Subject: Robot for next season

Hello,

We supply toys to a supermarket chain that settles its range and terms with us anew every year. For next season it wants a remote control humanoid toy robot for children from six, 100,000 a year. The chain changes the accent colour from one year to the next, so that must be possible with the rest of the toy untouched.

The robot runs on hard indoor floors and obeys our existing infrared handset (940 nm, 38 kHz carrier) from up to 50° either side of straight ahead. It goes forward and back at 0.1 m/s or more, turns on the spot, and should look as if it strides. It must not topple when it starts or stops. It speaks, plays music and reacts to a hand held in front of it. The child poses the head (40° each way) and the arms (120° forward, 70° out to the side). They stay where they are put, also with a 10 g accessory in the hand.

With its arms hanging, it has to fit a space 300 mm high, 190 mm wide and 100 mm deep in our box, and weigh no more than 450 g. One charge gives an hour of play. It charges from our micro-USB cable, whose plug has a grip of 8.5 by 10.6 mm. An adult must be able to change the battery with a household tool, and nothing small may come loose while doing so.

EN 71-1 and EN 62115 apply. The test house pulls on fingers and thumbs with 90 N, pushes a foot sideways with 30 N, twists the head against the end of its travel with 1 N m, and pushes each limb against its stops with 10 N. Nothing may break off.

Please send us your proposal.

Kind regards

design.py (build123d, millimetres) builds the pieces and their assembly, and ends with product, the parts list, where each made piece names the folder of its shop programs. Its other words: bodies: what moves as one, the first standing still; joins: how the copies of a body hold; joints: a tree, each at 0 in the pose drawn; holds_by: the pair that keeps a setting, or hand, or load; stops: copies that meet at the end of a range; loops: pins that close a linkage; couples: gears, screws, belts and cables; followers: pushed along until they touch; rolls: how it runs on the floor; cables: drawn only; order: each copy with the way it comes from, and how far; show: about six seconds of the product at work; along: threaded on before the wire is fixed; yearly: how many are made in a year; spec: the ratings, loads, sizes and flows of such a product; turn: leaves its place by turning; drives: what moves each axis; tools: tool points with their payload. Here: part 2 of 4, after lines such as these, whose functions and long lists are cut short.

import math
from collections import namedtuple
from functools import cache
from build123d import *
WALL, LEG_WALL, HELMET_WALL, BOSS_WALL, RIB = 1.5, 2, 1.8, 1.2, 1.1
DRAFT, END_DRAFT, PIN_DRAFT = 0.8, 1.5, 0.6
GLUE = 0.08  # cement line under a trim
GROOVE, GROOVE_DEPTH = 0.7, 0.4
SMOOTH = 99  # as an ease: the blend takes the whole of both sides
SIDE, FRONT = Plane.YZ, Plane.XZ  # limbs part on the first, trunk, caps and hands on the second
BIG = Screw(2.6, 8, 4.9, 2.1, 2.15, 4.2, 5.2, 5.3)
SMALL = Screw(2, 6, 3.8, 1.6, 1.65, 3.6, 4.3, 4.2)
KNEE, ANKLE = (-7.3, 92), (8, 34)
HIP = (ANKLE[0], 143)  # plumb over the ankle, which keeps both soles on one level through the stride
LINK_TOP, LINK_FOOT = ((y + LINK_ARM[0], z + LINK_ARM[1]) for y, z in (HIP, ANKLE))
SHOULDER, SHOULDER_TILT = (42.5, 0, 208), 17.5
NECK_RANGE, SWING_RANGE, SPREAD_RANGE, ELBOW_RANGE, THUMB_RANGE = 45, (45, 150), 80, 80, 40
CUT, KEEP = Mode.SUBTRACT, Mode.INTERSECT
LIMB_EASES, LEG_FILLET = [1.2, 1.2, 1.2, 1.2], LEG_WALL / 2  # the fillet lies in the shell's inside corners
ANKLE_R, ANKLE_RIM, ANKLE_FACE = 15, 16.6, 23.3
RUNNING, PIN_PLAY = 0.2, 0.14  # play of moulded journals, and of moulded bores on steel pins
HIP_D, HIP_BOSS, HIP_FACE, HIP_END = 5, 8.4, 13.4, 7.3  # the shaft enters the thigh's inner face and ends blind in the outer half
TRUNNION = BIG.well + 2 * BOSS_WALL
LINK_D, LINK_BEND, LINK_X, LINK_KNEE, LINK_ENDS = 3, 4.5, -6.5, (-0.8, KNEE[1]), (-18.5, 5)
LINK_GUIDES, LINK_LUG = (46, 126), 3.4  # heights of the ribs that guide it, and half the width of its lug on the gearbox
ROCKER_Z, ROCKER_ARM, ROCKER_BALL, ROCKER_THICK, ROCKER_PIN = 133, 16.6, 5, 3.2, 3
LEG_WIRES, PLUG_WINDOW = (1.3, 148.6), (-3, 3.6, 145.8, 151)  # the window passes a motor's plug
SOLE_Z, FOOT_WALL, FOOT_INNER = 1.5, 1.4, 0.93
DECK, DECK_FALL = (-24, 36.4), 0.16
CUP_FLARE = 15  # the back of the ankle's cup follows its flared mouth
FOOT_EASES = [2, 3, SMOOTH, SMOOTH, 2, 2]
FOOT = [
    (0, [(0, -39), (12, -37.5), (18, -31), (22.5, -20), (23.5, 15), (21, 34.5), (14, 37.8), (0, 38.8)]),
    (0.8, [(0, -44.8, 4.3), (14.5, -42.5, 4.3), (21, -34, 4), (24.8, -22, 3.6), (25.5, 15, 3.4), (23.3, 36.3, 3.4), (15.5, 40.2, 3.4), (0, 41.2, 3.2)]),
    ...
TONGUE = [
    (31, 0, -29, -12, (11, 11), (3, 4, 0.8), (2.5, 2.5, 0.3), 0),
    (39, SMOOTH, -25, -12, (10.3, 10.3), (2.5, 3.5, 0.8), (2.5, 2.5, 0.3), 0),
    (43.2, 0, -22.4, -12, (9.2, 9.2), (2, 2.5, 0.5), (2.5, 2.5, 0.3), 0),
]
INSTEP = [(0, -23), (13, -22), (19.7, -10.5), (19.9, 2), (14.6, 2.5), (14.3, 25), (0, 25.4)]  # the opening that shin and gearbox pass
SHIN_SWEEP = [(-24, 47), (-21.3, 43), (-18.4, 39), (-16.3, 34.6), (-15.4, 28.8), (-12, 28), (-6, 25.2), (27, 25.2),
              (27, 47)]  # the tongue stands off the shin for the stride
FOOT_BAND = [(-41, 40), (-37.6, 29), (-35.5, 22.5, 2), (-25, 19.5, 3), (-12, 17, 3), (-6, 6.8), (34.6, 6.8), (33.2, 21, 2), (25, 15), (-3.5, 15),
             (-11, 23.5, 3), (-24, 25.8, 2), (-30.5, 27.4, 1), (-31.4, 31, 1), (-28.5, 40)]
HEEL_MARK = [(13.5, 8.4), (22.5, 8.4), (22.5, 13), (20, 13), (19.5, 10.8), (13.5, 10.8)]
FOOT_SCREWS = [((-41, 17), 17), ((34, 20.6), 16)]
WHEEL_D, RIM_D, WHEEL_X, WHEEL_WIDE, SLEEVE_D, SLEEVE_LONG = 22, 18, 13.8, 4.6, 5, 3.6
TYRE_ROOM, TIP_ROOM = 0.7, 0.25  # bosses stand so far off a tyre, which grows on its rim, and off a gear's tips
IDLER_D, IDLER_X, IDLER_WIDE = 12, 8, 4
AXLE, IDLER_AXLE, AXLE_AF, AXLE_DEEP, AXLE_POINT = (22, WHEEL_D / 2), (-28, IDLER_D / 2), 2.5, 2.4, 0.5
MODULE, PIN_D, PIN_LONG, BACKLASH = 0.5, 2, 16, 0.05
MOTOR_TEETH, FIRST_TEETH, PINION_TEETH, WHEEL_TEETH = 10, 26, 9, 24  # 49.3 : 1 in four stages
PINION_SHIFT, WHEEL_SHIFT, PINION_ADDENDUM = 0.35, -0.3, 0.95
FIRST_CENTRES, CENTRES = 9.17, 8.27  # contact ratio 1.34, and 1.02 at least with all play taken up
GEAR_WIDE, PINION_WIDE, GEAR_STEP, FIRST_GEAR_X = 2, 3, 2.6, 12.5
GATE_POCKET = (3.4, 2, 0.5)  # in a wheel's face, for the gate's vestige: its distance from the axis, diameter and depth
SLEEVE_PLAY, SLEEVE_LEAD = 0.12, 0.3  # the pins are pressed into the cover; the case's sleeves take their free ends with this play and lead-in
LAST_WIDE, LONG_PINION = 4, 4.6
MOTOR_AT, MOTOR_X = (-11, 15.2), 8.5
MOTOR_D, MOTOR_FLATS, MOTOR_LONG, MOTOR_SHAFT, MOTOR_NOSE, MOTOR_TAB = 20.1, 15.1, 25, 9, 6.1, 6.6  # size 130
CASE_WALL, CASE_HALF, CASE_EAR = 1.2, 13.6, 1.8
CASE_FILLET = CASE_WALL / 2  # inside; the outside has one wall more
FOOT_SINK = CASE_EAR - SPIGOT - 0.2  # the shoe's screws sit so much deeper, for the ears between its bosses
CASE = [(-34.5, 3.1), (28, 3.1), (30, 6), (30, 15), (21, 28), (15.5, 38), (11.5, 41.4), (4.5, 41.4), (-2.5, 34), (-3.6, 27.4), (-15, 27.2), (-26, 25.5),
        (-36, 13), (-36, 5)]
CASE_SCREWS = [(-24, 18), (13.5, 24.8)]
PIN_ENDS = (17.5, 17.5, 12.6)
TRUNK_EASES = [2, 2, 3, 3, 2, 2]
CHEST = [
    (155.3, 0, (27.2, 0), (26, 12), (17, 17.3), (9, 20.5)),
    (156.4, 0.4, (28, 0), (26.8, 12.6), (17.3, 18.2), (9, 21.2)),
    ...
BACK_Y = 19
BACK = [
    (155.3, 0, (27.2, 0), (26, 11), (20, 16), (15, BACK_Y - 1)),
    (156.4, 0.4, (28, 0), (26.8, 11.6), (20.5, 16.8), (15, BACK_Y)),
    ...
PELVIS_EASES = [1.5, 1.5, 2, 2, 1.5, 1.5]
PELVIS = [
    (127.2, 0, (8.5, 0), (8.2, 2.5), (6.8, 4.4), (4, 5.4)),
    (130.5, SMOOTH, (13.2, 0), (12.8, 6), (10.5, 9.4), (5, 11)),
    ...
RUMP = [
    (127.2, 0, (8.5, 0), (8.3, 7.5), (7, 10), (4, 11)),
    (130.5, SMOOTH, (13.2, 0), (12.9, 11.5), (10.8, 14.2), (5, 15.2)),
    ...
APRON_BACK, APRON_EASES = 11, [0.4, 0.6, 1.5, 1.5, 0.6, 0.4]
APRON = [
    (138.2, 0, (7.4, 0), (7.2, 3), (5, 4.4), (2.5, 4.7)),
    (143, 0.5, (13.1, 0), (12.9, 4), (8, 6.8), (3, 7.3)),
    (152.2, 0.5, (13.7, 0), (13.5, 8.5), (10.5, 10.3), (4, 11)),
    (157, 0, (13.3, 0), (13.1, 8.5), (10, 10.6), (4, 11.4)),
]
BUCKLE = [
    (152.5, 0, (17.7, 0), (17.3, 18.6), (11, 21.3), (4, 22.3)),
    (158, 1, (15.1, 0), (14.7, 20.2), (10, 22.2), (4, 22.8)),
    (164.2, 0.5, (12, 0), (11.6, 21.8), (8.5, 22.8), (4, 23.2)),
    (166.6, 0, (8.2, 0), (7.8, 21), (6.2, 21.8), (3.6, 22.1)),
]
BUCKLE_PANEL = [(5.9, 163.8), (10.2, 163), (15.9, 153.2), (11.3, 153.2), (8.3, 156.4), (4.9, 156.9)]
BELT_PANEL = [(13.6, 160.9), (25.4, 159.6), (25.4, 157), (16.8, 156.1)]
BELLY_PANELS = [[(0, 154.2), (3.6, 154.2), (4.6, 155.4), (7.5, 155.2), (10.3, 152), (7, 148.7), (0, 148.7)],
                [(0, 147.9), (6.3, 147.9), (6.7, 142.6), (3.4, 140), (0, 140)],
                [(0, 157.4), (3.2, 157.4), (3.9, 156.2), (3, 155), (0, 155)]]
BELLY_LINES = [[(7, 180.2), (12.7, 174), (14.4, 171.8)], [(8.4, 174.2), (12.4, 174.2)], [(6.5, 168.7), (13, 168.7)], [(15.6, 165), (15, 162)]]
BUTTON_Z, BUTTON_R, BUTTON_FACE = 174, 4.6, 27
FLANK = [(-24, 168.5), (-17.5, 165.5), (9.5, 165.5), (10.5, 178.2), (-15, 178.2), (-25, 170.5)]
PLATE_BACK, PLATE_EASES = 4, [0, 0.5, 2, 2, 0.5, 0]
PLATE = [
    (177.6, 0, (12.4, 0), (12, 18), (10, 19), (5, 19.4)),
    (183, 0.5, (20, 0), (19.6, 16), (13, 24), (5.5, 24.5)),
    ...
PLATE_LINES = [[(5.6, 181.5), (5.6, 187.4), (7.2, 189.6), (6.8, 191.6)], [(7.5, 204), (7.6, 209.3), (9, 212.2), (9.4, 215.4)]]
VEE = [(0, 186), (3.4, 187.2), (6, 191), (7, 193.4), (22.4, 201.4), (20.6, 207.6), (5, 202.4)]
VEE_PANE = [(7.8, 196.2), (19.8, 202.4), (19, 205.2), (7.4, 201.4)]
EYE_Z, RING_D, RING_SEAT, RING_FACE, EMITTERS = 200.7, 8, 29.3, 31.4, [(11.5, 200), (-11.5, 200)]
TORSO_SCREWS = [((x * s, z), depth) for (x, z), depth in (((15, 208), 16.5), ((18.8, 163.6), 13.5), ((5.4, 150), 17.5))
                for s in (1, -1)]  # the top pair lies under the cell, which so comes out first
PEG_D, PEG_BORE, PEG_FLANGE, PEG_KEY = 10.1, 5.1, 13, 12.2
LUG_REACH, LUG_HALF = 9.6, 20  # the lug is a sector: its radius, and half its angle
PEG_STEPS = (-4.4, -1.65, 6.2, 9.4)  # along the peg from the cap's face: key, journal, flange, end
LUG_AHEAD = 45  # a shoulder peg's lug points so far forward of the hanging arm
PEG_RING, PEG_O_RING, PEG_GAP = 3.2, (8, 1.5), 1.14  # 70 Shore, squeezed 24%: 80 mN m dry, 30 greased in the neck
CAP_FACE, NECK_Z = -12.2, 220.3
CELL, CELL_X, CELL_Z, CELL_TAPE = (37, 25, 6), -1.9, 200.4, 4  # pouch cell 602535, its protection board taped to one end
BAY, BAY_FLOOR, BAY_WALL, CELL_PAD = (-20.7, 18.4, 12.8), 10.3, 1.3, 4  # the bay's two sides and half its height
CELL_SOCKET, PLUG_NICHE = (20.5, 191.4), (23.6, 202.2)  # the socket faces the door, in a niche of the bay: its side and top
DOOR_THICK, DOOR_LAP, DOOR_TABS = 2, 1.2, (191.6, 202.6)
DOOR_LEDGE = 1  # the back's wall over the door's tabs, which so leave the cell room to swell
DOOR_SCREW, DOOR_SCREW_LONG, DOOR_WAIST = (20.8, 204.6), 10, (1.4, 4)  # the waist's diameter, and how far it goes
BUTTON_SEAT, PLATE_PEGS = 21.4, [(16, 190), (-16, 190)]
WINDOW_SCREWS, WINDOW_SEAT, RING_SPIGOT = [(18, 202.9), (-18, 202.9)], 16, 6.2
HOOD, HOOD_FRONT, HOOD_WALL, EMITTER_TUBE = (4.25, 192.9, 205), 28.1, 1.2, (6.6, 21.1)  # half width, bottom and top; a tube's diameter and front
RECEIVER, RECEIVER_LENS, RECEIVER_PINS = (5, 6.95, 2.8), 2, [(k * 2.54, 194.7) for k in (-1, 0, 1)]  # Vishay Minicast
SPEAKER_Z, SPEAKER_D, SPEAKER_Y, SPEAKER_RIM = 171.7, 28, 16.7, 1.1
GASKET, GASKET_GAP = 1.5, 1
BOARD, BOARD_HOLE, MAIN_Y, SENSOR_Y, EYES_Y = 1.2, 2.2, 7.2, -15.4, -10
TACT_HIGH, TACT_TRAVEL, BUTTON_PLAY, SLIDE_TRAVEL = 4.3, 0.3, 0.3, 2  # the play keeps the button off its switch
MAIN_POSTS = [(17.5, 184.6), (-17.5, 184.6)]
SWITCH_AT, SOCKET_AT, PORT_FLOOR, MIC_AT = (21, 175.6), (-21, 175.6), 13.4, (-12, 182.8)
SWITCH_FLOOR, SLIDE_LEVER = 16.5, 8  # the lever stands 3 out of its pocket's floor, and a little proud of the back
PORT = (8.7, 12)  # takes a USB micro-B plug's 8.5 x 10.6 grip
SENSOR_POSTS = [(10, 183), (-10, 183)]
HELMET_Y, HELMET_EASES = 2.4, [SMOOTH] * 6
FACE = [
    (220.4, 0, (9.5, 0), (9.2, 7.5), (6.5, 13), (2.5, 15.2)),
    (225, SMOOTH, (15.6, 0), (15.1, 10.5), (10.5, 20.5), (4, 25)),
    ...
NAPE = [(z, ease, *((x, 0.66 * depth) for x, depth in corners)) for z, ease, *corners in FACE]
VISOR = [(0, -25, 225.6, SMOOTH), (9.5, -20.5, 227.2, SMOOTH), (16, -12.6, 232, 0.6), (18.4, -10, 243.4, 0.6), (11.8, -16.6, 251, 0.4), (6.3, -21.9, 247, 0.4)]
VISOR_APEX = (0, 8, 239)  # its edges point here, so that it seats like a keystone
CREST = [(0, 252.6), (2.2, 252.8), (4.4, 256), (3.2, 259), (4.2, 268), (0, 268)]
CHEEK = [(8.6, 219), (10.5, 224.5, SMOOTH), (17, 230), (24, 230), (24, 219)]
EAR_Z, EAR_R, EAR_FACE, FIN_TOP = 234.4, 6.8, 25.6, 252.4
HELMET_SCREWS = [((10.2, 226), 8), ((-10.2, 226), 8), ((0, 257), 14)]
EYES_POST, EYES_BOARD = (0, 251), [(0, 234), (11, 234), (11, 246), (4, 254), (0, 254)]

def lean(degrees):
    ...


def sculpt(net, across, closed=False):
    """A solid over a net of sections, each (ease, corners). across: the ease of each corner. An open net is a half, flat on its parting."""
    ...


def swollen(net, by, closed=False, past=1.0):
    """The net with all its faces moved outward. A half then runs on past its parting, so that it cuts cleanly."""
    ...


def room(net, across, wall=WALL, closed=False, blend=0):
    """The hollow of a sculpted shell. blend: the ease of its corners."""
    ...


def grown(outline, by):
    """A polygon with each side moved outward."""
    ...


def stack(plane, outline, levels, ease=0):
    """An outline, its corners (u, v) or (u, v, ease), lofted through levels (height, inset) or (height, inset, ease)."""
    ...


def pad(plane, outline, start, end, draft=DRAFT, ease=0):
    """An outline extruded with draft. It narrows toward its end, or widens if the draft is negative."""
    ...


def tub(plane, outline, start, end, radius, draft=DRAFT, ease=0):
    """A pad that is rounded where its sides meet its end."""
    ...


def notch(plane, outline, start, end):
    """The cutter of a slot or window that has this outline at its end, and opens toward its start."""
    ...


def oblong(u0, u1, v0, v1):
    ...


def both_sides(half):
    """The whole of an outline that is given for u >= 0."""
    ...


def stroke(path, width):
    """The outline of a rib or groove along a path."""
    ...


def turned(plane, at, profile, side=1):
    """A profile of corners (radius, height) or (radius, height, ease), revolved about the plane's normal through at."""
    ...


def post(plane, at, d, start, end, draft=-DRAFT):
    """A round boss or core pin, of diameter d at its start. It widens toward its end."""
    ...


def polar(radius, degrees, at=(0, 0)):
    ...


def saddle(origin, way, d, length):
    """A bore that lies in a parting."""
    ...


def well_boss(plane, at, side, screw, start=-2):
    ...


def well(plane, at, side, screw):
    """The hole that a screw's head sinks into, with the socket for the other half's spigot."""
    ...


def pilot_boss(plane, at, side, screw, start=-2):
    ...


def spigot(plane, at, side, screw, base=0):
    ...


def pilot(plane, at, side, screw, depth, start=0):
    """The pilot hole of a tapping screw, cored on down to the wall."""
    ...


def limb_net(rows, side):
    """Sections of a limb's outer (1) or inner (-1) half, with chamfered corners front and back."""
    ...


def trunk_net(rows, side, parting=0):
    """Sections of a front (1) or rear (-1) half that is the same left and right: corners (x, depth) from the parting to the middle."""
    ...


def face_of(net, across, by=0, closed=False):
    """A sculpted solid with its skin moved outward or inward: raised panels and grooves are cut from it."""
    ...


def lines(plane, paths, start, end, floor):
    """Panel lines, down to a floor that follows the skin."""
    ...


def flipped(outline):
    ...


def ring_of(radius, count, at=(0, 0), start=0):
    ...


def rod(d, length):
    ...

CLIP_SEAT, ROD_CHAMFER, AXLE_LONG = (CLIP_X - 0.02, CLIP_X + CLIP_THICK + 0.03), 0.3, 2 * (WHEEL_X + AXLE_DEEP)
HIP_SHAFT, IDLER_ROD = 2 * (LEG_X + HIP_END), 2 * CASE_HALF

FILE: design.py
# ---------------------------------------------------------------- feet

def foot_net(side):
    wide = 1 if side > 0 else -FOOT_INNER
    net = [(ease, [Vector(wide * x, *rest) for x, *rest in ring]) for ease, ring in FOOT]
    sole = [Vector(p.X, p.Y, SOLE_Z + abs(p.X) * lean(DRAFT)) for p in net[0][1]]
    deck = [Vector(p.X, p.Y, DECK[1] - (p.Y - DECK[0]) * DECK_FALL - abs(p.X) * lean(2)) for p in net[-1][1]]
    return [(0, sole), *net[1:-1], (0, deck)]


def foot_half(side):
    """The shoe closes over the gearbox and clamps its two ears."""
    inner, net, tongue = side < 0, foot_net(side), limb_net(TONGUE, side)
    past_tyre = side * (WHEEL_X + WHEEL_WIDE + TYRE_ROOM)
    tyre_way = post(SIDE, AXLE, WHEEL_D + 2 * TYRE_ROOM, past_tyre, 0)
    with BuildPart() as hollow:
        add([room(net, FOOT_EASES, FOOT_WALL), room(tongue, LIMB_EASES, FOOT_WALL)])
        add(post(SIDE, ANKLE, 2 * ANKLE_R + 3.4, past_tyre, side * 28, -CUP_FLARE)
            & pad(SIDE, oblong(-12, 28, 14, 29), side * 18, side * 29, -DRAFT), mode=CUT)  # a cup for the ankle's disc
        add([(well_boss if inner else pilot_boss)(SIDE, at, side, BIG, CASE_EAR) - tyre_way for at, _ in FOOT_SCREWS], mode=CUT)
    with BuildPart() as foot:
        add([sculpt(net, FOOT_EASES), sculpt(tongue, LIMB_EASES)])
        band = pad(SIDE, FOOT_BAND, 0, side * 28) - pad(SIDE, HEEL_MARK, side * 18, side * 29, -2)
        add(band & face_of(net, FOOT_EASES, 0.35))
        add(hollow.part, mode=CUT)
        add(turned(SIDE, ANKLE, [(0, -1), (ANKLE_R + 0.3, -1), (ANKLE_R + 0.6, 22), (ANKLE_R + 3.2, 27), (0, 27)], side), mode=CUT)
        add(stack(Plane.XY, both_sides(INSTEP), [(25, 0), (46, 0)]) & pad(SIDE, SHIN_SWEEP, -2 * side, 22 * side, 0.6), mode=CUT)
        add([notch(SIDE, oblong(AXLE[0] - 8.5, AXLE[0] + 8.5, 0, 3.9), -side, side * (WHEEL_X + WHEEL_WIDE + 0.6)),
             notch(SIDE, oblong(IDLER_AXLE[0] - 5.8, IDLER_AXLE[0] + 5.8, 0, 3.8), -side, side * (IDLER_X + IDLER_WIDE + 0.6))], mode=CUT)
        if inner:
            add([well(SIDE.offset(side * FOOT_SINK), at, side, BIG) for at, _ in FOOT_SCREWS], mode=CUT)
        else:
            add([spigot(SIDE, at, side, BIG, CASE_EAR) for at, _ in FOOT_SCREWS])
            add([pilot(SIDE, at, side, BIG, depth) for at, depth in FOOT_SCREWS], mode=CUT)
    return foot.part


@cache
def make_left_foot_outer():
    return foot_half(1)


@cache
def make_left_foot_inner():
    return foot_half(-1)


# ---------------------------------------------------------------- foot drive, the same in both feet

def bearing_to(a, b):
    return math.degrees(math.atan2(b[1] - a[1], b[0] - a[0]))


def gear_places():
    first = polar(FIRST_CENTRES, 0, MOTOR_AT)
    second = polar(CENTRES, 4, first)
    third = polar(CENTRES, bearing_to(second, AXLE) + math.degrees(math.acos(math.dist(second, AXLE) / 2 / CENTRES)), second)
    return [MOTOR_AT, first, second, third, AXLE]


SHAFTS = gear_places()
STAGES = [(MOTOR_TEETH, FIRST_TEETH)] + 3 * [(PINION_TEETH, WHEEL_TEETH)]
GEAR_X = [*(FIRST_GEAR_X - k * GEAR_STEP for k in range(3)), FIRST_GEAR_X - 2 * GEAR_STEP - LAST_WIDE - 0.5]


def gear_turns():
    """How far each shaft is turned, so that its teeth mesh."""
    turns = [0]
    for a, b, (pinion, wheel) in zip(SHAFTS, SHAFTS[1:], STAGES):
        turns.append(bearing_to(a, b) + 180 - (180 - pinion * (bearing_to(a, b) - turns[-1])) / wheel)
    return turns


def toothed(teeth, shift):
    """An involute spur gear's outline, 20 degrees."""
    pitch, involute = MODULE * teeth / 2, lambda a: math.tan(a) - a
    base, root, tip = pitch * math.cos(math.radians(20)), pitch + MODULE * (shift - 1.25), pitch + MODULE * (shift + (PINION_ADDENDUM if teeth < 12 else 1))
    half = lambda r: math.degrees((MODULE * (math.pi / 2 + 2 * shift * lean(20)) - BACKLASH) / (2 * pitch) + involute(math.radians(20)) - involute(math.acos(min(base / r, 1))))
    edges = []
    for k in range(teeth):
        at = lambda r, way, tooth=k: polar(r, 360 * tooth / teeth + way * half(r))
        edges += [Edge.make_three_point_arc(at(root, -1), at(pitch, -1), at(tip, -1)), Edge.make_line(at(tip, -1), at(tip, 1)),
                  Edge.make_three_point_arc(at(tip, 1), at(pitch, 1), at(root, 1)), Edge.make_line(at(root, 1), at(root, -1, k + 1))]
    return Face(Wire(edges))


def make_motor_pinion():
    with BuildPart() as pinion:
        extrude(toothed(MOTOR_TEETH, PINION_SHIFT), PINION_WIDE + 0.6)
        Hole((PIN_D - 0.06) / 2)
    return pinion.part


def gate_pocket(face):
    """It sinks a pin gate's vestige below a wheel's running face."""
    radius, d, deep = GATE_POCKET
    return post(Plane.XY, (radius, 0), d, face - deep, face, -15)


def compound_gear(teeth, shift, pinion):
    with BuildPart() as gear:
        extrude(toothed(teeth, shift), GEAR_WIDE)
        extrude(toothed(PINION_TEETH, PINION_SHIFT), -pinion)
        Hole((PIN_D + PIN_PLAY) / 2)
        add(gate_pocket(GEAR_WIDE), mode=CUT)
    return gear.part


def make_first_gear():
    return compound_gear(FIRST_TEETH, 0, PINION_WIDE)


def make_middle_gear():
    return compound_gear(WHEEL_TEETH, WHEEL_SHIFT, LONG_PINION)


def hexagon_seat(start, end):
    """A press fit for the drive axle, along z."""
    return pad(Plane.XY, ring_of((AXLE_AF - 0.04) / math.sqrt(3), 6), start, end, 0)


def make_axle_gear():
    """It is pressed along the axle until its hub meets the far wheel's sleeve, which puts it in line with its pinion."""
    hub, s = GEAR_X[3] + WHEEL_X - SLEEVE_LONG, SLEEVE_D / 2
    with BuildPart() as gear:
        extrude(toothed(WHEEL_TEETH, WHEEL_SHIFT), LAST_WIDE)
        add(turned(Plane.XY, (0, 0), [(0, 0), (s + 0.14, 0), (s, -hub), (0, -hub)]))
        add([hexagon_seat(-3, LAST_WIDE), turned(Plane.XY, (0, 0), [(0, -2), (1.1, -2), (1.52, -2.8), (1.63, -hub), (0, -hub)])], mode=CUT)
    return gear.part


def make_drive_axle():
    end, point = AXLE_LONG / 2, AXLE_AF / 2 - AXLE_POINT / 2
    with BuildPart() as axle:
        with BuildSketch():
            RegularPolygon(AXLE_AF / 2, 6, major_radius=False)
        extrude(amount=end, both=True)
        add(turned(Plane.XY, (0, 0), [(0, -end), (point, -end), (point + 1, 1 - end), (point + 1, end - 1), (point, end), (0, end)]), mode=KEEP)
    return axle.part


def make_drive_wheel():
    """Its sleeve is the axle's journal in the gearbox. It is pressed on until the axle bottoms."""
    r, s, mouth = RIM_D / 2, SLEEVE_D / 2, -SLEEVE_LONG
    with BuildPart() as wheel:
        add(turned(Plane.XY, (0, 0), [(0, mouth), (s - 0.3, mouth), (s - 0.04, mouth + 0.3), (s, 0), (r + 0.9, 0), (r + 0.88, 1), (r + 0.04, 1), (r, WHEEL_WIDE - 0.6),
                                      (r - 0.3, WHEEL_WIDE), (r - 1.2, WHEEL_WIDE), (r - 1.3, 1.3), (s + 0.1, 1.3), (s, AXLE_DEEP + 1.2), (0, AXLE_DEEP + 1.2)]))
        add([hexagon_seat(mouth, AXLE_DEEP), post(Plane.XY, (0, 0), 3.2, mouth, mouth + 0.8, 30)], mode=CUT)
    return wheel.part


def make_tyre():
    bore = 0.975 * RIM_D / 2  # stretched onto its rim
    with BuildPart() as tyre:
        add(turned(Plane.XY, (0, 0), [(bore, 1), (WHEEL_D / 2, 1, 0.6), (WHEEL_D / 2, WHEEL_WIDE, 0.6), (bore, WHEEL_WIDE)]))
    return tyre.part


def make_idler_wheel():
    r, bore = IDLER_D / 2, (PIN_D - 0.06) / 2
    with BuildPart() as wheel:
        add(turned(Plane.XY, (0, 0), [(bore, 0), (2.2, 0), (2.3, IDLER_WIDE - WALL), (r - 1.4, IDLER_WIDE - WALL), (r - 1.3, 0), (r - 0.3, 0), (r, 0.5),
                                      (r, IDLER_WIDE - 0.5), (r - 0.3, IDLER_WIDE), (bore, IDLER_WIDE)]))
        add(gate_pocket(IDLER_WIDE), mode=CUT)
    return wheel.part


def make_idler_axle():
    return rod(PIN_D, IDLER_ROD)


def motor_room(play, start, end, draft=0, radius=0):
    """The motor's can, round with two flats. radius rounds its end."""
    r, flats = MOTOR_D / 2 + play, oblong(MOTOR_AT[0] - MOTOR_FLATS / 2 - play, MOTOR_AT[0] + MOTOR_FLATS / 2 + play, 0, 30)
    with BuildPart() as can:
        add(post(SIDE, MOTOR_AT, 2 * r, start, end, draft))
        add(pad(SIDE, flats, start, end, draft), mode=KEEP)
        if radius:
            fillet(can.faces().sort_by(Axis.X)[0 if end < start else -1].edges(), radius)
    return can.part


def gearbox_half(side):
    """The foot's chassis: it carries motor, gears, both axles, the ankle bearing and the link's lug. Its pins are shut in between blind holes."""
    inside, cover = CASE_HALF - CASE_WALL, side > 0
    (y, z), eye, seat = LINK_FOOT, (LINK_D + PIN_PLAY) / 2, (PIN_D + SLEEVE_PLAY) / 2
    motor_end, bulge_x = MOTOR_X - MOTOR_LONG - 0.1, FIRST_GEAR_X + GEAR_WIDE + GATE_POCKET[2]
    bulge = [(-15, 13), (-4.5, 7.2), (2.5, 7.6), (8.8, 14), (8.8, 18.6), (2.5, 23), (-4.5, 23.2), (-15, 17.4)]
    with BuildPart() as hollow:
        add(tub(SIDE, grown(CASE, -CASE_WALL), -side, side * inside, CASE_FILLET, ease=1))
        if cover:
            add(tub(SIDE, bulge, inside - 1, bulge_x, CASE_FILLET, ease=1.5))
            add([pad(SIDE, stroke(path, RIB), 4, 20, -0.6) for path in ([(-12, 2), (-12, 8)], [(-12, 22.4), (-12, 30)], [CASE_SCREWS[0], (-16.4, 18)])],
                mode=CUT)
            gear_way = post(SIDE, SHAFTS[2], MODULE * (WHEEL_TEETH + 2 * WHEEL_SHIFT + 2) + 2 * TIP_ROOM, CASE_HALF, 0, -PIN_DRAFT)
            add([post(SIDE, SHAFTS[1], 4, FIRST_GEAR_X + GEAR_WIDE + 0.1, 20), post(SIDE, SHAFTS[3], 3.6, GEAR_X[2] + GEAR_WIDE + 0.15, 20) - gear_way], mode=CUT)
        add([(pilot_boss if cover else well_boss)(SIDE, at, side, SMALL) for at in CASE_SCREWS], mode=CUT)
        add([post(SIDE, ANKLE, TRUNNION + 2.8, side * 2.4, side * 20), post(SIDE, AXLE, SLEEVE_D + 2.6, side * (WHEEL_X - SLEEVE_LONG), side * 20),
             post(SIDE, IDLER_AXLE, PIN_D + 1.4, side * (IDLER_X + IDLER_WIDE + 0.15), side * 20)], mode=CUT)
    with BuildPart() as case:
        add(tub(SIDE, CASE, 0, side * CASE_HALF, CASE_FILLET + CASE_WALL, ease=1.6))
        add(pad(SIDE, [(y + 5, z - 3.4), (y + 5, z + 3.2), (y - 3.2, z + 3.2, 2.6), (y - 3.2, z - 3.4)], 0, side * LINK_LUG))
        for (at, _), root in zip(FOOT_SCREWS, ((-33, 14), (27, 16))):
            add([post(SIDE, at, 7.4, 0, side * CASE_EAR, 3), pad(SIDE, stroke([at, root], 5.6), 0, side * CASE_EAR, 3)])
            add(pad(SIDE, stroke([polar(4.1, bearing_to(at, root), at), root], 5.2), 0, side * 3.5, 3))  # a gusset, up to the shoe's boss
        if cover:
            add(tub(SIDE, grown(bulge, CASE_WALL), inside, bulge_x + CASE_WALL, CASE_FILLET + CASE_WALL, ease=2))
            add([post(SIDE, at, PIN_D + 3, bulge_x, PIN_ENDS[0] + 1, DRAFT) for at in SHAFTS[1:3]])
        else:
            add(motor_room(CASE_WALL + 0.15, -inside - 0.3, motor_end - CASE_WALL, DRAFT, CASE_FILLET + CASE_WALL) & pad(SIDE, oblong(-30, 10, 3.9, 30), -inside, motor_end - 2))
        add(hollow.part, mode=CUT)
        if cover:
            add([spigot(SIDE, at, side, SMALL) for at in CASE_SCREWS])
            add([pilot(SIDE, at, side, SMALL, inside) for at in CASE_SCREWS], mode=CUT)
            add([motor_room(0.02, 3, MOTOR_X + 0.1), post(SIDE, MOTOR_AT, PIN_D + 1.4, bulge_x - 1, 20)], mode=CUT)
            add([post(SIDE, at, PIN_D - 0.03, 5, end, 0) for at, end in zip(SHAFTS[1:], PIN_ENDS)], mode=CUT)
        else:
            for at, x, pinion, end in zip(SHAFTS[1:4], GEAR_X, (PINION_WIDE, LONG_PINION, LONG_PINION), PIN_ENDS):
                tip, floor = x - pinion - RUNNING, end - PIN_LONG - 0.3
                mouth = seat + (tip - SLEEVE_LEAD - floor) * lean(PIN_DRAFT)
                add(post(SIDE, at, 3.9, tip, -inside - 0.3))
                add(turned(SIDE, at, [(0, floor), (seat, floor), (mouth, tip - SLEEVE_LEAD), (mouth + SLEEVE_LEAD, tip), (0, tip)]), mode=CUT)
                if at is SHAFTS[1]:  # this sleeve is open toward the motor
                    add(pad(SIDE, oblong(at[0] - 3, at[0] + 0.5, at[1] - 0.55, at[1] + 0.55), -6, tip + 1, -PIN_DRAFT), mode=CUT)
                else:
                    add(post(SIDE, at, 1.7, floor - 1.2, -CASE_HALF - 1, -PIN_DRAFT), mode=CUT)
            add([well(SIDE, at, side, SMALL) for at in CASE_SCREWS], mode=CUT)
            add([motor_room(0.1, -11, MOTOR_X + 1.5, -PIN_DRAFT), motor_room(0.14, -10, motor_end, 0.6, CASE_FILLET)], mode=CUT)
            add([post(SIDE, MOTOR_AT, MOTOR_NOSE + 0.15, -15, -20, 0),
                 *(post(SIDE, (MOTOR_AT[0], MOTOR_AT[1] + way * MOTOR_TAB), 3.6, -15, -20) for way in (1, -1))], mode=CUT)
        add([post(SIDE, at, BIG.spigot + 0.16, -side, side * (CASE_EAR + 1), 0) for at, _ in FOOT_SCREWS], mode=CUT)
        add([post(SIDE, ANKLE, TRUNNION + RUNNING, side, side * 16), post(SIDE, AXLE, SLEEVE_D + RUNNING, side * 9.9, side * 16, 0),
             post(SIDE, IDLER_AXLE, PIN_D + PIN_PLAY, side * 9, side * 16, 0)], mode=CUT)
        add(turned(SIDE, LINK_FOOT, [(0, 0), (eye, 0), (eye + 0.02, LINK_LUG - 1.1), (eye + 0.5, LINK_LUG), (0, LINK_LUG)], side), mode=CUT)
        add(notch(SIDE, oblong(IDLER_AXLE[0] - 9, IDLER_AXLE[0] + 6.3, 2, 5.4), -side, side * (IDLER_X + IDLER_WIDE + 0.1)), mode=CUT)
    return case.part


def make_gearbox_cover():
    return gearbox_half(1)


def make_gearbox_case():
    return gearbox_half(-1)


# ---------------------------------------------------------------- friction peg of neck and shoulders

ARM_PLANES = [Plane(Pos(way * SHOULDER[0], *SHOULDER[1:]) * Rot(0, -way * SHOULDER_TILT, 0)) for way in (1, -1)]
RING_GROOVE = PEG_D / 2 + RUNNING / 2 - PEG_GAP


def octagon(across):
    return ring_of(across / 2 / math.cos(math.pi / 8), 8, start=22.5)


def fan(radius, first, last, steps):
    return [(0, 0), *(polar(radius, first + (last - first) * k / steps) for k in range(steps + 1))]


def lug_sweep(peg, first, last):
    """The room that a peg's lug turns through, between two angles of its middle. Its two faces are the stops."""
    return pad(peg, fan(16, min(first, last) - LUG_HALF - 0.15, max(first, last) + LUG_HALF + 0.15, 6), -3, 12, 0)


def peg_bore(start, end):
    return post(Plane.XY, (0, 0), PEG_BORE, start, end)


def make_friction_peg():
    """The octagon is keyed in a cap or the helmet. The journal turns in the torso on a squeezed O-ring, and the lug meets the stops."""
    key, journal, flange, end = PEG_STEPS
    r, near, far = PEG_D / 2, PEG_RING - 0.95, PEG_RING + 0.95
    with BuildPart() as peg:
        add(turned(Plane.XY, (0, 0), [(0, journal), (r, journal), (r, near), (RING_GROOVE, near), (RING_GROOVE, far), (r, far), (r, flange),
                                      (PEG_FLANGE / 2 - 0.3, flange), (PEG_FLANGE / 2, flange + 0.3), (PEG_FLANGE / 2, end), (0, end)]))
        add([pad(Plane.XY, octagon(PEG_KEY), key, journal, 0), pad(Plane.XY, fan(LUG_REACH, -LUG_HALF, LUG_HALF, 2), flange + 0.3, end, 0)])
        add(peg_bore(key, end + 1), mode=CUT)
    return peg.part


def key_seat(plane):
    """The room for a peg's keyed end; the plane's normal is the peg's axis, toward the torso."""
    return [pad(plane, octagon(PEG_KEY + 0.1), PEG_STEPS[0] - 0.1, PEG_STEPS[1] + 0.05, 0), post(plane, (0, 0), PEG_D + 0.1, PEG_STEPS[1], 1, 0)]


def peg_plane(arm, way=1):
    return Plane(arm.from_local_coords((way * CAP_FACE, 0, 0)), x_dir=-arm.z_dir, z_dir=-way * arm.x_dir)


SHOULDER_PEGS = [peg_plane(arm, way) for arm, way in zip(ARM_PLANES, (1, -1))]
NECK_PEG = Plane((0, 0, NECK_Z), x_dir=(1, 0, 0), z_dir=(0, 0, -1))


def along_peg(peg):
    """A plane on the torso's parting: u runs along the peg, v across it."""
    return Plane(peg.origin, x_dir=peg.z_dir, z_dir=FRONT.z_dir)


# ---------------------------------------------------------------- torso

def hip_ribs(side):
    return [pad(FRONT, oblong(way * 11, way * 16, LINK_TOP[1] - 3.2, HIP[1] + 4.2), -2 * side, 30 * side, -0.6) for way in (1, -1)]

def torso_half(side):
    """Skin and hollow with all that both halves share: the pegs' saddles, a stop for the neck, and the seats of hip shaft and rocker."""
    rows = (CHEST, PELVIS) if side > 0 else (BACK, RUMP)
    chest, pelvis = (trunk_net(r, side) for r in rows)
    waist = [(rows[0][0][0], 0, *rows[0][4][2:]), *rows[0][4:]]  # the belt is solid
    with BuildPart() as hollow:
        add([room(trunk_net(waist, side), TRUNK_EASES), room(pelvis, PELVIS_EASES)])
        add([pad(along_peg(peg), oblong(-1, PEG_STEPS[2] - 0.2, -7.6, 7.6), -2 * side, 30 * side, -0.6) for peg in (*SHOULDER_PEGS, NECK_PEG)], mode=CUT)
        add([pad(FRONT, oblong(-3.4, 3.4, 126, ROCKER_Z - 2.1), -2 * side, 30 * side, -0.6),
             pad(FRONT, oblong(-4, 4, ROCKER_Z + 5.3, ROCKER_Z + 6.7), -2 * side, 30 * side, -0.6)], mode=CUT)
        add(hip_ribs(side), mode=CUT)
        add(pad(FRONT, oblong(1, 4.4, NECK_Z - PEG_STEPS[3], NECK_Z), 6.85 * side, 30 * side, -0.6) - lug_sweep(NECK_PEG, -NECK_RANGE, NECK_RANGE), mode=CUT)
        add([(pilot_boss if side > 0 else well_boss)(FRONT, at, side, BIG) for at, _ in TORSO_SCREWS], mode=CUT)
    ways = [post(peg, (0, 0), PEG_D + RUNNING, -1, PEG_STEPS[2] + 0.5, 0) for peg in (*SHOULDER_PEGS, NECK_PEG)]
    lead_in = both_sides([(4.5, -2.4), (5.7, 0), (4.5, 2.4)])  # at the parting, so that closing the halves can't nip an O-ring
    ways += [pad(peg, lead_in, PEG_RING - 1.2, PEG_RING + 1.2, 0) for peg in (*SHOULDER_PEGS, NECK_PEG)]
    return chest, pelvis, hollow.part, ways


def rod_slot(at, d, way):
    """From the parting to a rod's place, through one side of the pelvis. It flares toward its mouth."""
    (y, z), deep = at, math.copysign(1, at[0])
    with BuildPart() as slot:
        add(saddle((way * 8, y, z), (way, 0, 0), d, 12))
        add(notch(FRONT, oblong(way * 9, way * 19, z - d / 2, z + d / 2), 0.2 * deep, -y))
    return slot.part


def rocker_slot():
    """From the parting to the rocker's pivots."""
    r = (ROCKER_PIN + PIN_PLAY) / 2
    with BuildPart() as slot:
        add(saddle((0, HIP[0], ROCKER_Z - 4.1), (0, 0, 1), 2 * r, 11.4))
        add(pad(FRONT, oblong(-r, r, ROCKER_Z - 4.1, ROCKER_Z + 7.3), -HIP[0], 1, -DRAFT))
    return slot.part


def board_prop(out):
    """A rib that backs the main board against the USB plug's push."""
    return oblong(-out, SOCKET_AT[0] - 1.9, SOCKET_AT[1] - 0.7, SOCKET_AT[1] + 0.7)


def hexagon(radius):
    return ring_of(radius, 6, (0, BUTTON_Z))


@cache
def make_torso_front():
    chest, pelvis, hollow, ways = torso_half(1)
    apron, buckle = trunk_net(APRON, 1, -APRON_BACK), trunk_net(BUCKLE, 1)
    with BuildPart() as inside:
        add([hollow, room(apron, APRON_EASES, 1.7) - [*hip_ribs(1), *(pilot_boss(FRONT, at, 1, BIG) for at, _ in TORSO_SCREWS[4:])]])
        add([pilot_boss(FRONT, at, 1, SMALL, -SENSOR_Y) for at in SENSOR_POSTS], mode=CUT)
        add([post(FRONT, at, SMALL.boss + 2.6, WINDOW_SEAT, 30) for at in WINDOW_SCREWS], mode=CUT)
        add(pad(FRONT, board_prop(34), -2, 30, -0.6), mode=CUT)
    with BuildPart() as front:
        add([sculpt(chest, TRUNK_EASES), sculpt(pelvis, PELVIS_EASES), sculpt(apron, APRON_EASES), sculpt(buckle, APRON_EASES)])
        add([pad(FRONT, panel, 17, 25, 2, 0.4) & face_of(buckle, APRON_EASES, 0.55) for panel in (BUCKLE_PANEL, flipped(BUCKLE_PANEL))])
        add([pad(FRONT, panel, 11, 21, 2, 0.4) & face_of(chest, TRUNK_EASES, 0.5) for panel in (BELT_PANEL, flipped(BELT_PANEL))])
        add([pad(FRONT, [p for p in both_sides(panel) if p[0]], 15, 25, 2, 0.4) & face_of(apron, APRON_EASES, 0.95 - 0.25 * k) for k,
             panel in enumerate(BELLY_PANELS[:2])])
        add(stack(FRONT, [p for p in both_sides(BELLY_PANELS[2]) if p[0]], [(21.5, 0), (23.3, 0.2)], 0.3))
        add(stack(FRONT, [p for p in both_sides([(5.2, 166.9), (8.4, 174.2), (5, 177.5)]) if p[0]], [(21, -0.2), (23.6, 0), (24.4, 0.6)],
                  0.5))  # the button's mount
        add(pad(FRONT, [(-1.9, 158), (1.9, 158), (3.2, 166.3), (-3.2, 166.3)], 22.1, 25, -12, 0.3), mode=CUT)
        add(lines(FRONT, [*BELLY_LINES, *map(flipped, BELLY_LINES)], 16, 26, face_of(chest, TRUNK_EASES, -GROOVE_DEPTH)), mode=CUT)
        add(lines(FRONT, [[(x, 128.2), (x * 1.2, 137.8)] for x in (2.2, -2.2)], 4, 17, face_of(pelvis, PELVIS_EASES, -GROOVE_DEPTH)), mode=CUT)
        add(inside.part, mode=CUT)
        add([spigot(FRONT, at, 1, BIG) for at, _ in TORSO_SCREWS])
        add([pilot(FRONT, at, 1, BIG, depth - 2) for at, depth in TORSO_SCREWS], mode=CUT)
        add([pilot(FRONT, at, 1, SMALL, 6 - SENSOR_Y, -SENSOR_Y) for at in SENSOR_POSTS], mode=CUT)
        add([*ways, *(rod_slot(LINK_TOP, LINK_D + PIN_PLAY, way) for way in (1, -1))], mode=CUT)
        add(pad(FRONT, grown(board_prop(26), -0.05), 1, BOARD + 0.05 - MAIN_Y, 0.6))
        add([pad(FRONT, oblong(way * 11.2, way * 14.1, HIP[1] - 1.7, HIP[1] + 2.3), 1, HIP_D / 2 + 0.03 - HIP[0])
             for way in (1, -1)])  # tongues that shut the rear half's slots
        add([pad(FRONT, oblong(-1.5, 1.5, ROCKER_Z + low, ROCKER_Z + high), 1, (ROCKER_PIN + PIN_PLAY) / 2 - HIP[0], 0.6)
             for low, high in ((-3.9, -2.2), (5.35, 6.65))])
        add(pad(FRONT, hexagon(BUTTON_R + 0.25), 19, 26, -DRAFT), mode=CUT)
        add(pad(FRONT, hexagon(BUTTON_R + 1.5), 18, BUTTON_SEAT), mode=CUT)
        add(light_ways(EMITTER_TUBE[0] + 0.1, 15), mode=CUT)
        add([post(FRONT, at, 3, 17, 27, 0) for at in PLATE_PEGS], mode=CUT)
        add([post(FRONT, at, d, start, 24) for at in WINDOW_SCREWS for d, start in ((SMALL.d + 0.3, 15), (SMALL.boss + RUNNING, WINDOW_SEAT + BOSS_WALL))], mode=CUT)
    return front.part


def hood_outline(by=0):
    return grown(oblong(-HOOD[0], *HOOD), by)


def light_ways(d, start):
    """The openings for the receiver's hood and for both emitters."""
    return [pad(FRONT, hood_outline(0.05), start, 31, -0.6, 2), *(post(FRONT, at, d, start, 31) for at in EMITTERS)]


def bay_outline(by=0):
    (side, top), low, high = PLUG_NICHE, CELL_Z - BAY[2], CELL_Z + BAY[2]
    return grown([(BAY[0], low), (side, low), (side, top), (BAY[1], top), (BAY[1], high), (BAY[0], high)], by)


def door_outline(by=0):
    (_, low), (side, _), *_, (corner, high), _ = bay_outline(DOOR_LAP)
    return grown([(BAY[0] - 0.3, low), (side, low), (side, DOOR_SCREW[1] + 1.6), (corner + 0.8, high), (BAY[0] - 0.3, high)], by)


def port(at, by=0):
    return grown(oblong(at[0] - PORT[0] / 2, at[0] + PORT[0] / 2, at[1] - PORT[1] / 2, at[1] + PORT[1] / 2), by)


@cache
def make_torso_rear():
    """The back carries speaker, main board and cell."""
    chest, pelvis, hollow, ways = torso_half(-1)
    seat, ports = (0, SPEAKER_Z), ((SWITCH_AT, SWITCH_FLOOR), (SOCKET_AT, PORT_FLOOR))
    with BuildPart() as inside:
        add(hollow)
        add(pad(FRONT, bay_outline(BAY_WALL), BAY_WALL - BAY_FLOOR, -22, -DRAFT, 1.5), mode=CUT)
        add(post(FRONT, DOOR_SCREW, SMALL.boss + 0.3, BAY_WALL - BAY_FLOOR, -22), mode=CUT)
        add([pad(FRONT, port(at, 1.2), 1.2 - floor, -22, -DRAFT, 2) for at, floor in ports], mode=CUT)
        add([*(pilot_boss(FRONT, at, -1, SMALL, MAIN_Y) for at in MAIN_POSTS), post(FRONT, MIC_AT, 4.1, -MAIN_Y - 2.9, -22)], mode=CUT)
        add(turned(FRONT, seat, [(12.2, SPEAKER_Y), (SPEAKER_D / 2 + 0.6, SPEAKER_Y), (SPEAKER_D / 2 + 0.7, 22), (12, 22)], -1), mode=CUT)
        add([pad(FRONT, stroke([polar(SPEAKER_D / 2 + 0.15, a, seat), polar(SPEAKER_D / 2 + 2, a, seat)], RIB), 3.4 - SPEAKER_Y, -22, -DRAFT)
             for a in (60, 120, 230, 310)], mode=CUT)
        for peg, way in zip(SHOULDER_PEGS, (1, -1)):  # the shoulder's two stops
            down, sweep = math.copysign(1, along_peg(peg).y_dir.dot(peg.x_dir)), lug_sweep(peg, way * (LUG_AHEAD - SWING_RANGE[0]), way * (LUG_AHEAD + SWING_RANGE[1]))
            add([pad(along_peg(peg), outline, -1, -30, -0.6) - sweep
                 for outline in (oblong(-1, 9, down * 6.5, down * 9.4), oblong(-1, 9, -down * 5.7, -down * 8.6))], mode=CUT)
    with BuildPart() as rear:
        add([sculpt(chest, TRUNK_EASES), sculpt(pelvis, PELVIS_EASES)])
        add(stack(FRONT, both_sides([(BUCKLE[0][2][0], BUCKLE[0][0]), (BUCKLE[1][2][0], BUCKLE[1][0])]), [(0, 0), (-12, 0.25), (-14, 2.2)]))
        add(stack(FRONT, door_outline(1.4), [(4 - BACK_Y, -0.1), (0.5 - BACK_Y - DOOR_THICK, 0), (-BACK_Y - DOOR_THICK, 0.4)], 2))  # a frame hides the door's edge
        add(inside.part, mode=CUT)
        add([pad(FRONT, bay_outline(), -BAY_FLOOR, -22, -DRAFT, 0.8), pad(FRONT, door_outline(0.15), -BACK_Y, -22, -DRAFT, 1.2)], mode=CUT)
        add([pad(FRONT, port(at), -floor, -21, -1.5, 1.5) for at, floor in ports], mode=CUT)
        shoulder = CELL_X + CELL[0] / 2 - CELL_TAPE + 0.3
        add([pad(FRONT, oblong(shoulder, shoulder + RIB, CELL_Z + way * (BAY[2] - 1.9), CELL_Z + way * (BAY[2] + 0.5)), 0.5 - BAY_FLOOR, -BAY_FLOOR - 5)
             for way in (1, -1)])
        add(pad(FRONT, oblong(CELL_SOCKET[0] - 3.65, CELL_SOCKET[0] - 2.65, CELL_Z - BAY[2] - 0.5, CELL_SOCKET[1] + 4), 0.5 - BAY_FLOOR,
                -BAY_FLOOR - 6))  # parts the cell from its socket
        add([well(FRONT, at, -1, BIG) for at, _ in TORSO_SCREWS], mode=CUT)
        add([*ways, rocker_slot(), post(FRONT, MIC_AT, 1.9, -MAIN_Y, -20, -PIN_DRAFT)], mode=CUT)
        for way in (1, -1):
            add([rod_slot(HIP, HIP_D + 0.04, way), notch(FRONT, oblong(way * 8.2, way * 17, ROCKER_Z - 1.72, ROCKER_Z + 1.72), 1, -HIP[0] - 3.9),
                 pad(FRONT, oblong(way * 11.5, way * 17, LEG_WIRES[1] - 0.9, LEG_WIRES[1] + 0.9), 1, -2 * LEG_WIRES[0], ease=0.3)], mode=CUT)
            add(pad(FRONT, oblong(way * 11.2, way * 14.1, LINK_TOP[1] - 1.4, LINK_TOP[1] + 0.9), -1, -LINK_TOP[0] - (LINK_D + PIN_PLAY) / 2))  # shuts the link's slot
        add([pilot(FRONT, at, -1, SMALL, BACK_Y - WALL, MAIN_Y) for at in MAIN_POSTS], mode=CUT)
        add([post(FRONT, DOOR_SCREW, SMALL.pilot, -BACK_Y, -BAY_FLOOR, PIN_DRAFT), post(FRONT, DOOR_SCREW, SMALL.d + 0.4, 1.8 - BACK_Y, -20)], mode=CUT)
        add([post(FRONT, at, 2.2, -16, -20) for at in (seat, *ring_of(3.5, 6, seat), *ring_of(6.9, 12, seat), *ring_of(10.3, 18, seat))], mode=CUT)  # grille
        add(pad(FRONT, oblong(SWITCH_AT[0] - 1.25, SWITCH_AT[0] + 1.25, SWITCH_AT[1] - 2.5, SWITCH_AT[1] + 2.5), 2 - SWITCH_FLOOR, -1 - SWITCH_FLOOR, -DRAFT), mode=CUT)
        add(pad(FRONT, oblong(SOCKET_AT[0] - 2.3, SOCKET_AT[0] + 2.3, SOCKET_AT[1] - 4.8, SOCKET_AT[1] + 4.8), -11, -15, -DRAFT, 0.6), mode=CUT)
        add(pad(FRONT, oblong(CELL_SOCKET[0] - 2.55, CELL_SOCKET[0] + 2.55, CELL_SOCKET[1] - 3.25, CELL_SOCKET[1] + 3.25), -8, -12, -DRAFT, 0.3), mode=CUT)
        add([notch(FRONT, oblong(BAY[0] - 1.9, BAY[0] + 0.3, z - 2.5, z + 2.5), -8, DOOR_LEDGE - BACK_Y) for z in DOOR_TABS], mode=CUT)
    return rear.part


def make_battery_door():
    """It hooks under the back's wall with two tabs, swings down flush into its frame, and is held by a screw that can't leave it."""
    edge, face, land = BAY[0] + 0.2, BACK_Y + DOOR_THICK, (DOOR_WAIST[0] + SMALL.d) / 4
    with BuildPart() as door:
        add(stack(FRONT, door_outline(), [(-BACK_Y, 0), (0.3 - face, 0.03), (-face, 0.3)], 1.2))
        add([pad(FRONT, oblong(BAY[0] + 1.7, BAY[1] - 2, CELL_Z + way * (BAY[2] - 1.4), CELL_Z + way * (BAY[2] - 0.1)), -BACK_Y - 0.3, 2.1 - BACK_Y)
             for way in (1, -1)])  # lips that stiffen it
        for z in DOOR_TABS:
            add(pad(FRONT, oblong(edge - 1.7, edge + 1.5, z - 2.35, z + 2.35), -BACK_Y - 0.3, DOOR_LEDGE + 1.1 - BACK_Y))
            add(pad(FRONT, oblong(edge - 2.2, edge, z - 2.6, z + 2.6), DOOR_LEDGE + 0.1 - BACK_Y, -face - 1, -DRAFT), mode=CUT)
        add(turned(FRONT, DOOR_SCREW, [(0, BACK_Y - 1), (land, BACK_Y - 1), (land, face - 2.1 + land), (2.6, face + 0.5), (0, face + 0.5)], -1), mode=CUT)
    return door.part


def make_speaker_clamp():
    """The main board presses its legs, and it squeezes a foam ring onto the speaker's rim."""
    r, high = SPEAKER_D / 2, SPEAKER_Y - SPEAKER_RIM - GASKET_GAP - MAIN_Y
    with BuildPart() as clamp:
        add(turned(Plane.XY, (0, 0), [(r - 1.96, 0), (r - 0.04, 0), (r, 1.5), (r - 2, 1.5)]))
        add([post(Plane.XY, at, 1.9, 1, high, DRAFT) for at in ring_of(r - 1, 3, start=90)])
    return clamp.part


@cache
def make_chest_plate():
    plate, chest = trunk_net(PLATE, 1, -PLATE_BACK), face_of(trunk_net(CHEST, 1), TRUNK_EASES, GLUE)
    with BuildPart() as armour:
        add(sculpt(plate, PLATE_EASES))
        add(stack(FRONT, [(-9.4, 176), (9.4, 176), (7, 180.6), (-7, 180.6)], [(18, 0), (25, -0.1), (30, -3.4)]), mode=CUT)
        add(pad(FRONT, [(-6.5, 215.2, 2), (6.5, 215.2, 2), (12.6, 218), (13.6, 224), (-13.6, 224), (-12.6, 218)], 2, 22, -2), mode=CUT)
        add(lines(FRONT, [*PLATE_LINES, *map(flipped, PLATE_LINES)], 16, 31, face_of(plate, PLATE_EASES, -0.3)), mode=CUT)
        add(chest, mode=CUT)
        add([turned(FRONT, at, [(0, 25), (1.47, 25), (1.47, 20.6), (1.2, 20.1), (0, 20.1)]) for at in PLATE_PEGS])
        add([*light_ways(EMITTER_TUBE[0] - 2 * HOOD_WALL, 17), *(post(FRONT, at, SMALL.boss + 0.3, 15, 26) for at in WINDOW_SCREWS)], mode=CUT)
    return armour.part


@cache
def make_chest_window():
    """Black to the eye and clear to infrared: the emitters shine through its wings. Two screws from inside the torso draw it down on the plate."""
    plate, eye = trunk_net(PLATE, 1, -PLATE_BACK), (0, EYE_Z)
    with BuildPart() as window:
        add(pad(FRONT, both_sides(VEE), 17, 33, 2.5, 0.8) & face_of(plate, PLATE_EASES, 1.9))
        add([pad(FRONT, pane, 20, 32, -2, 0.4) - face_of(plate, PLATE_EASES, 1.35) for pane in (VEE_PANE, flipped(VEE_PANE))], mode=CUT)
        add(turned(FRONT, eye, [(0, 22), (6.3, 22), (6.1, 28.2, 0.8), (4.9, RING_SEAT), (0, RING_SEAT)]))
        add(sculpt(trunk_net([(188.6, 0, (1, 0), (0.9, 1.6), (0, 2)), (194, 0, (4.2, 0), (4.1, 1.2), (0, 3)), (198, 0, (5.4, 0), (5.3, 0.7), (0, 2.4))], 1,
                             -28), [0, 0, 0]))
        add(face_of(plate, PLATE_EASES, GLUE), mode=CUT)
        add([post(FRONT, at, SMALL.boss, WINDOW_SEAT + BOSS_WALL, 27) & face_of(plate, PLATE_EASES, 0.7) for at in WINDOW_SCREWS])
        add([pilot(FRONT, at, 1, SMALL, WINDOW_SEAT + SMALL.length + 0.55, WINDOW_SEAT + BOSS_WALL) for at in WINDOW_SCREWS], mode=CUT)
        add(pad(FRONT, hood_outline(0.05), 20, HOOD_FRONT, ease=2), mode=CUT)
        add(turned(FRONT, eye, [(0, 26), (RING_SPIGOT / 2 + 0.03, 26), (RING_SPIGOT / 2 + 0.03, RING_SEAT), (RING_D / 2 + 0.1, RING_SEAT), (RING_D / 2 + 0.3, 33), (0, 33)]),
            mode=CUT)
    return window.part


def make_sensor_ring():
    """The receiver's lens stands in its mouth, and sees 60 degrees to every side."""
    r, s, bore, high = RING_D / 2, RING_SPIGOT / 2, RECEIVER_LENS + 0.15, RING_FACE - RING_SEAT
    with BuildPart() as ring:
        add(turned(Plane.XY, (0, 0), [(bore, -1.1), (s - 0.25, -1.1), (s - 0.02, -0.8), (s, 0), (r, 0), (r - 0.1, high, 0.5), (2.8, high, 0.4), (bore + 0.03, high - 1.2)]))
    return ring.part


def make_sensor_hood():
    """Carbon black stops infrared, which white ABS lets through: it keeps the emitters' light from the receiver inside the chest."""
    d, front = EMITTER_TUBE
    with BuildPart() as hood:
        add([pad(FRONT, hood_outline(), -SENSOR_Y, HOOD_FRONT, ease=2), *(post(FRONT, at, d, -SENSOR_Y, front, DRAFT) for at in EMITTERS)])
        add(pad(FRONT, stroke(EMITTERS, RIB), -SENSOR_Y, front - 1.5))
        add([pad(FRONT, hood_outline(-HOOD_WALL), -SENSOR_Y, HOOD_FRONT, ease=0.4),
             *(post(FRONT, at, d - 2 * HOOD_WALL, -SENSOR_Y, front, DRAFT) for at in EMITTERS)], mode=CUT)
    return hood.part


def make_button():
    with BuildPart() as button:
        add(stack(FRONT, hexagon(BUTTON_R), [(BUTTON_SEAT - 0.5, 0), (BUTTON_FACE - 1.1, 0.07, 0.3), (BUTTON_FACE, 1.1)], 0.3))
        add(pad(FRONT, hexagon(BUTTON_R + 1.2), BUTTON_SEAT - 1.1, BUTTON_SEAT))
        add(pad(FRONT, hexagon(BUTTON_R - 1.5), BUTTON_SEAT - 2, BUTTON_FACE - 1.6), mode=CUT)
        add(post(FRONT, (0, BUTTON_Z), 2.2, TACT_HIGH + BUTTON_PLAY - SENSOR_Y, BUTTON_FACE - 1))
    return button.part


@cache
def make_left_flank_trim():
    """It is cemented to the front half and laps the seam. Behind the seam it runs straight, so that the back slides off."""
    rows = [(a[0], a[1], [(0, -a[-1][1]), *((x, -d) for x, d in a[:2:-1]), a[2], (a[2][0], BACK_Y), (0, BACK_Y)]) for a in CHEST[4:6]]
    net = [(0, [Vector(x, y, z) for x, y in corners]) for z, _, corners in rows]
    net = [(0, [p + (q - p) * t for p, q in zip(net[0][1], net[1][1])]) for t in (-0.2, 1.2)]
    eases = [3, 2, 2, 0, 0]
    with BuildPart() as trim:
        add(face_of(net, eases, GLUE + 1.1))
        add(pad(SIDE, FLANK, 13.6, 36, 0.6, 0.5), mode=KEEP)
        add(face_of([(0, [p + (q - p) * t for p, q in zip(net[0][1], net[1][1])]) for t in (-0.1, 1.1)], eases, GLUE), mode=CUT)
    return trim.part


# ---------------------------------------------------------------- head

def visor_cone(by):
    apex = Vector(VISOR_APEX)
    corners = [(Vector(x, y, z) - apex, ease) for x, y, z, ease in both_sides(VISOR)]
    outline = grown([(p.X * 28 / -p.Y, p.Z * 28 / -p.Y) for p, _ in corners], by)
    return sculpt([(0, [apex + Vector(x, -28, z) * t for x, z in outline]) for t in (0.4, 1.3)], [ease for _, ease in corners], closed=True)


def helmet_half(side):
    net, plane = trunk_net(FACE if side > 0 else NAPE, side, HELMET_Y), FRONT.offset(-HELMET_Y)
    with BuildPart() as hollow:
        add(room(net, HELMET_EASES, HELMET_WALL))
        add([(pilot_boss if side > 0 else well_boss)(plane, at, side, SMALL) for at, _ in HELMET_SCREWS], mode=CUT)
        add(pad(plane, oblong(-8.6, 8.6, 218, NECK_Z - PEG_STEPS[0] - 0.2), -2 * side, 30 * side, -0.6), mode=CUT)
        add([pad(plane, oblong(way * 15.6, way * 22, EAR_Z - 7, EAR_Z + 4), -2 * side, 30 * side, -0.6) for way in (1, -1)], mode=CUT)  # seats for the ears
        if side > 0:
            add(pilot_boss(FRONT, EYES_POST, 1, SMALL, -EYES_Y), mode=CUT)
    with BuildPart() as helmet:
        add(sculpt(net, HELMET_EASES))
        crest = [p for p in both_sides(CREST) if p[0]]
        add(pad(plane, crest, 0, side * 24, 1, 0.6) & face_of(net, HELMET_EASES, 0.9))
        if side > 0:
            add([pad(plane, cheek, 22, -1, DRAFT) - face_of(net, HELMET_EASES, -0.3) for cheek in (CHEEK, flipped(CHEEK))], mode=CUT)
            add(visor_cone(0.8) - face_of(net, HELMET_EASES, -0.4), mode=CUT)
            add([pad(plane, stroke([polar(r, a, (0, 245)) for r in (16.4, 22)], 2.6), 2.5, 14, -2, 0.6) - face_of(net, HELMET_EASES, -0.35) for a in (50, 130)],
                mode=CUT)  # vents
        add(hollow.part, mode=CUT)
        add([*key_seat(NECK_PEG), saddle((-22, HELMET_Y, EAR_Z), (1, 0, 0), 5, 44)], mode=CUT)
        if side > 0:
            add([spigot(plane, at, side, SMALL) for at, _ in HELMET_SCREWS])
            add([*(pilot(plane, at, side, SMALL, depth) for at, depth in HELMET_SCREWS), pilot(FRONT, EYES_POST, 1, SMALL, 7.5 - EYES_Y, -EYES_Y)], mode=CUT)
            add([visor_cone(0), pad(plane, oblong(-PEG_D / 2 - 0.05, PEG_D / 2 + 0.05, NECK_Z - 1, NECK_Z - PEG_STEPS[1]), HELMET_Y, -1, -DRAFT)], mode=CUT)
        else:
            add([well(plane, at, side, SMALL) for at, _ in HELMET_SCREWS], mode=CUT)
    return helmet.part


def make_helmet_front():
    return helmet_half(1)


def make_helmet_rear():
    return helmet_half(-1)


def make_visor():
    net = trunk_net(FACE, 1, HELMET_Y)
    with BuildPart() as visor:
        add(visor_cone(-0.03) & face_of(net, HELMET_EASES, -0.5))
        add(face_of(net, HELMET_EASES, -0.5 - WALL), mode=CUT)
    return visor.part


def make_ear_pod():
    """Pod and fin lie on the helmet's seam, the same either side."""
    ear, fin = (0, EAR_Z), [(-3.7, EAR_Z + 2), (3.7, EAR_Z + 2), (3.5, FIN_TOP - 2), (2.2, FIN_TOP), (-2.2, FIN_TOP), (-3.5, FIN_TOP - 2)]
    helmet = sculpt(swollen(trunk_net(FACE, 1), GLUE, past=0), HELMET_EASES)
    with BuildPart() as pod:
        add(turned(SIDE, ear, [(0, 14), (EAR_R, 14), (EAR_R - 0.3, EAR_FACE - 2.6, 0.8), (5.2, EAR_FACE - 0.7, 0.4), (4.2, EAR_FACE - 0.7, 0.3),
                               (3.7, EAR_FACE - 1.4), (2.4, EAR_FACE, SMOOTH), (0, EAR_FACE)]))
        add(pad(SIDE, fin, 14, 24, 1.5, 0.5) & stack(FRONT, [(12, 230), (22.2, 230), (23.2, 245, SMOOTH), (20.2, 254), (12, 254)],
                                                     [(-4.6, 1), (-2.6, 0), (2.6, 0), (4.6, 1)]))
        add([helmet, helmet.mirror(Plane.XZ)], mode=CUT)
        add(turned(SIDE, ear, [(0, 20), (2.46, 20), (2.42, 16.4), (2.1, 16), (0, 16)]))
        add(post(SIDE, ear, 2.6, 15, EAR_FACE - 2.2, DRAFT), mode=CUT)
    return pod.part
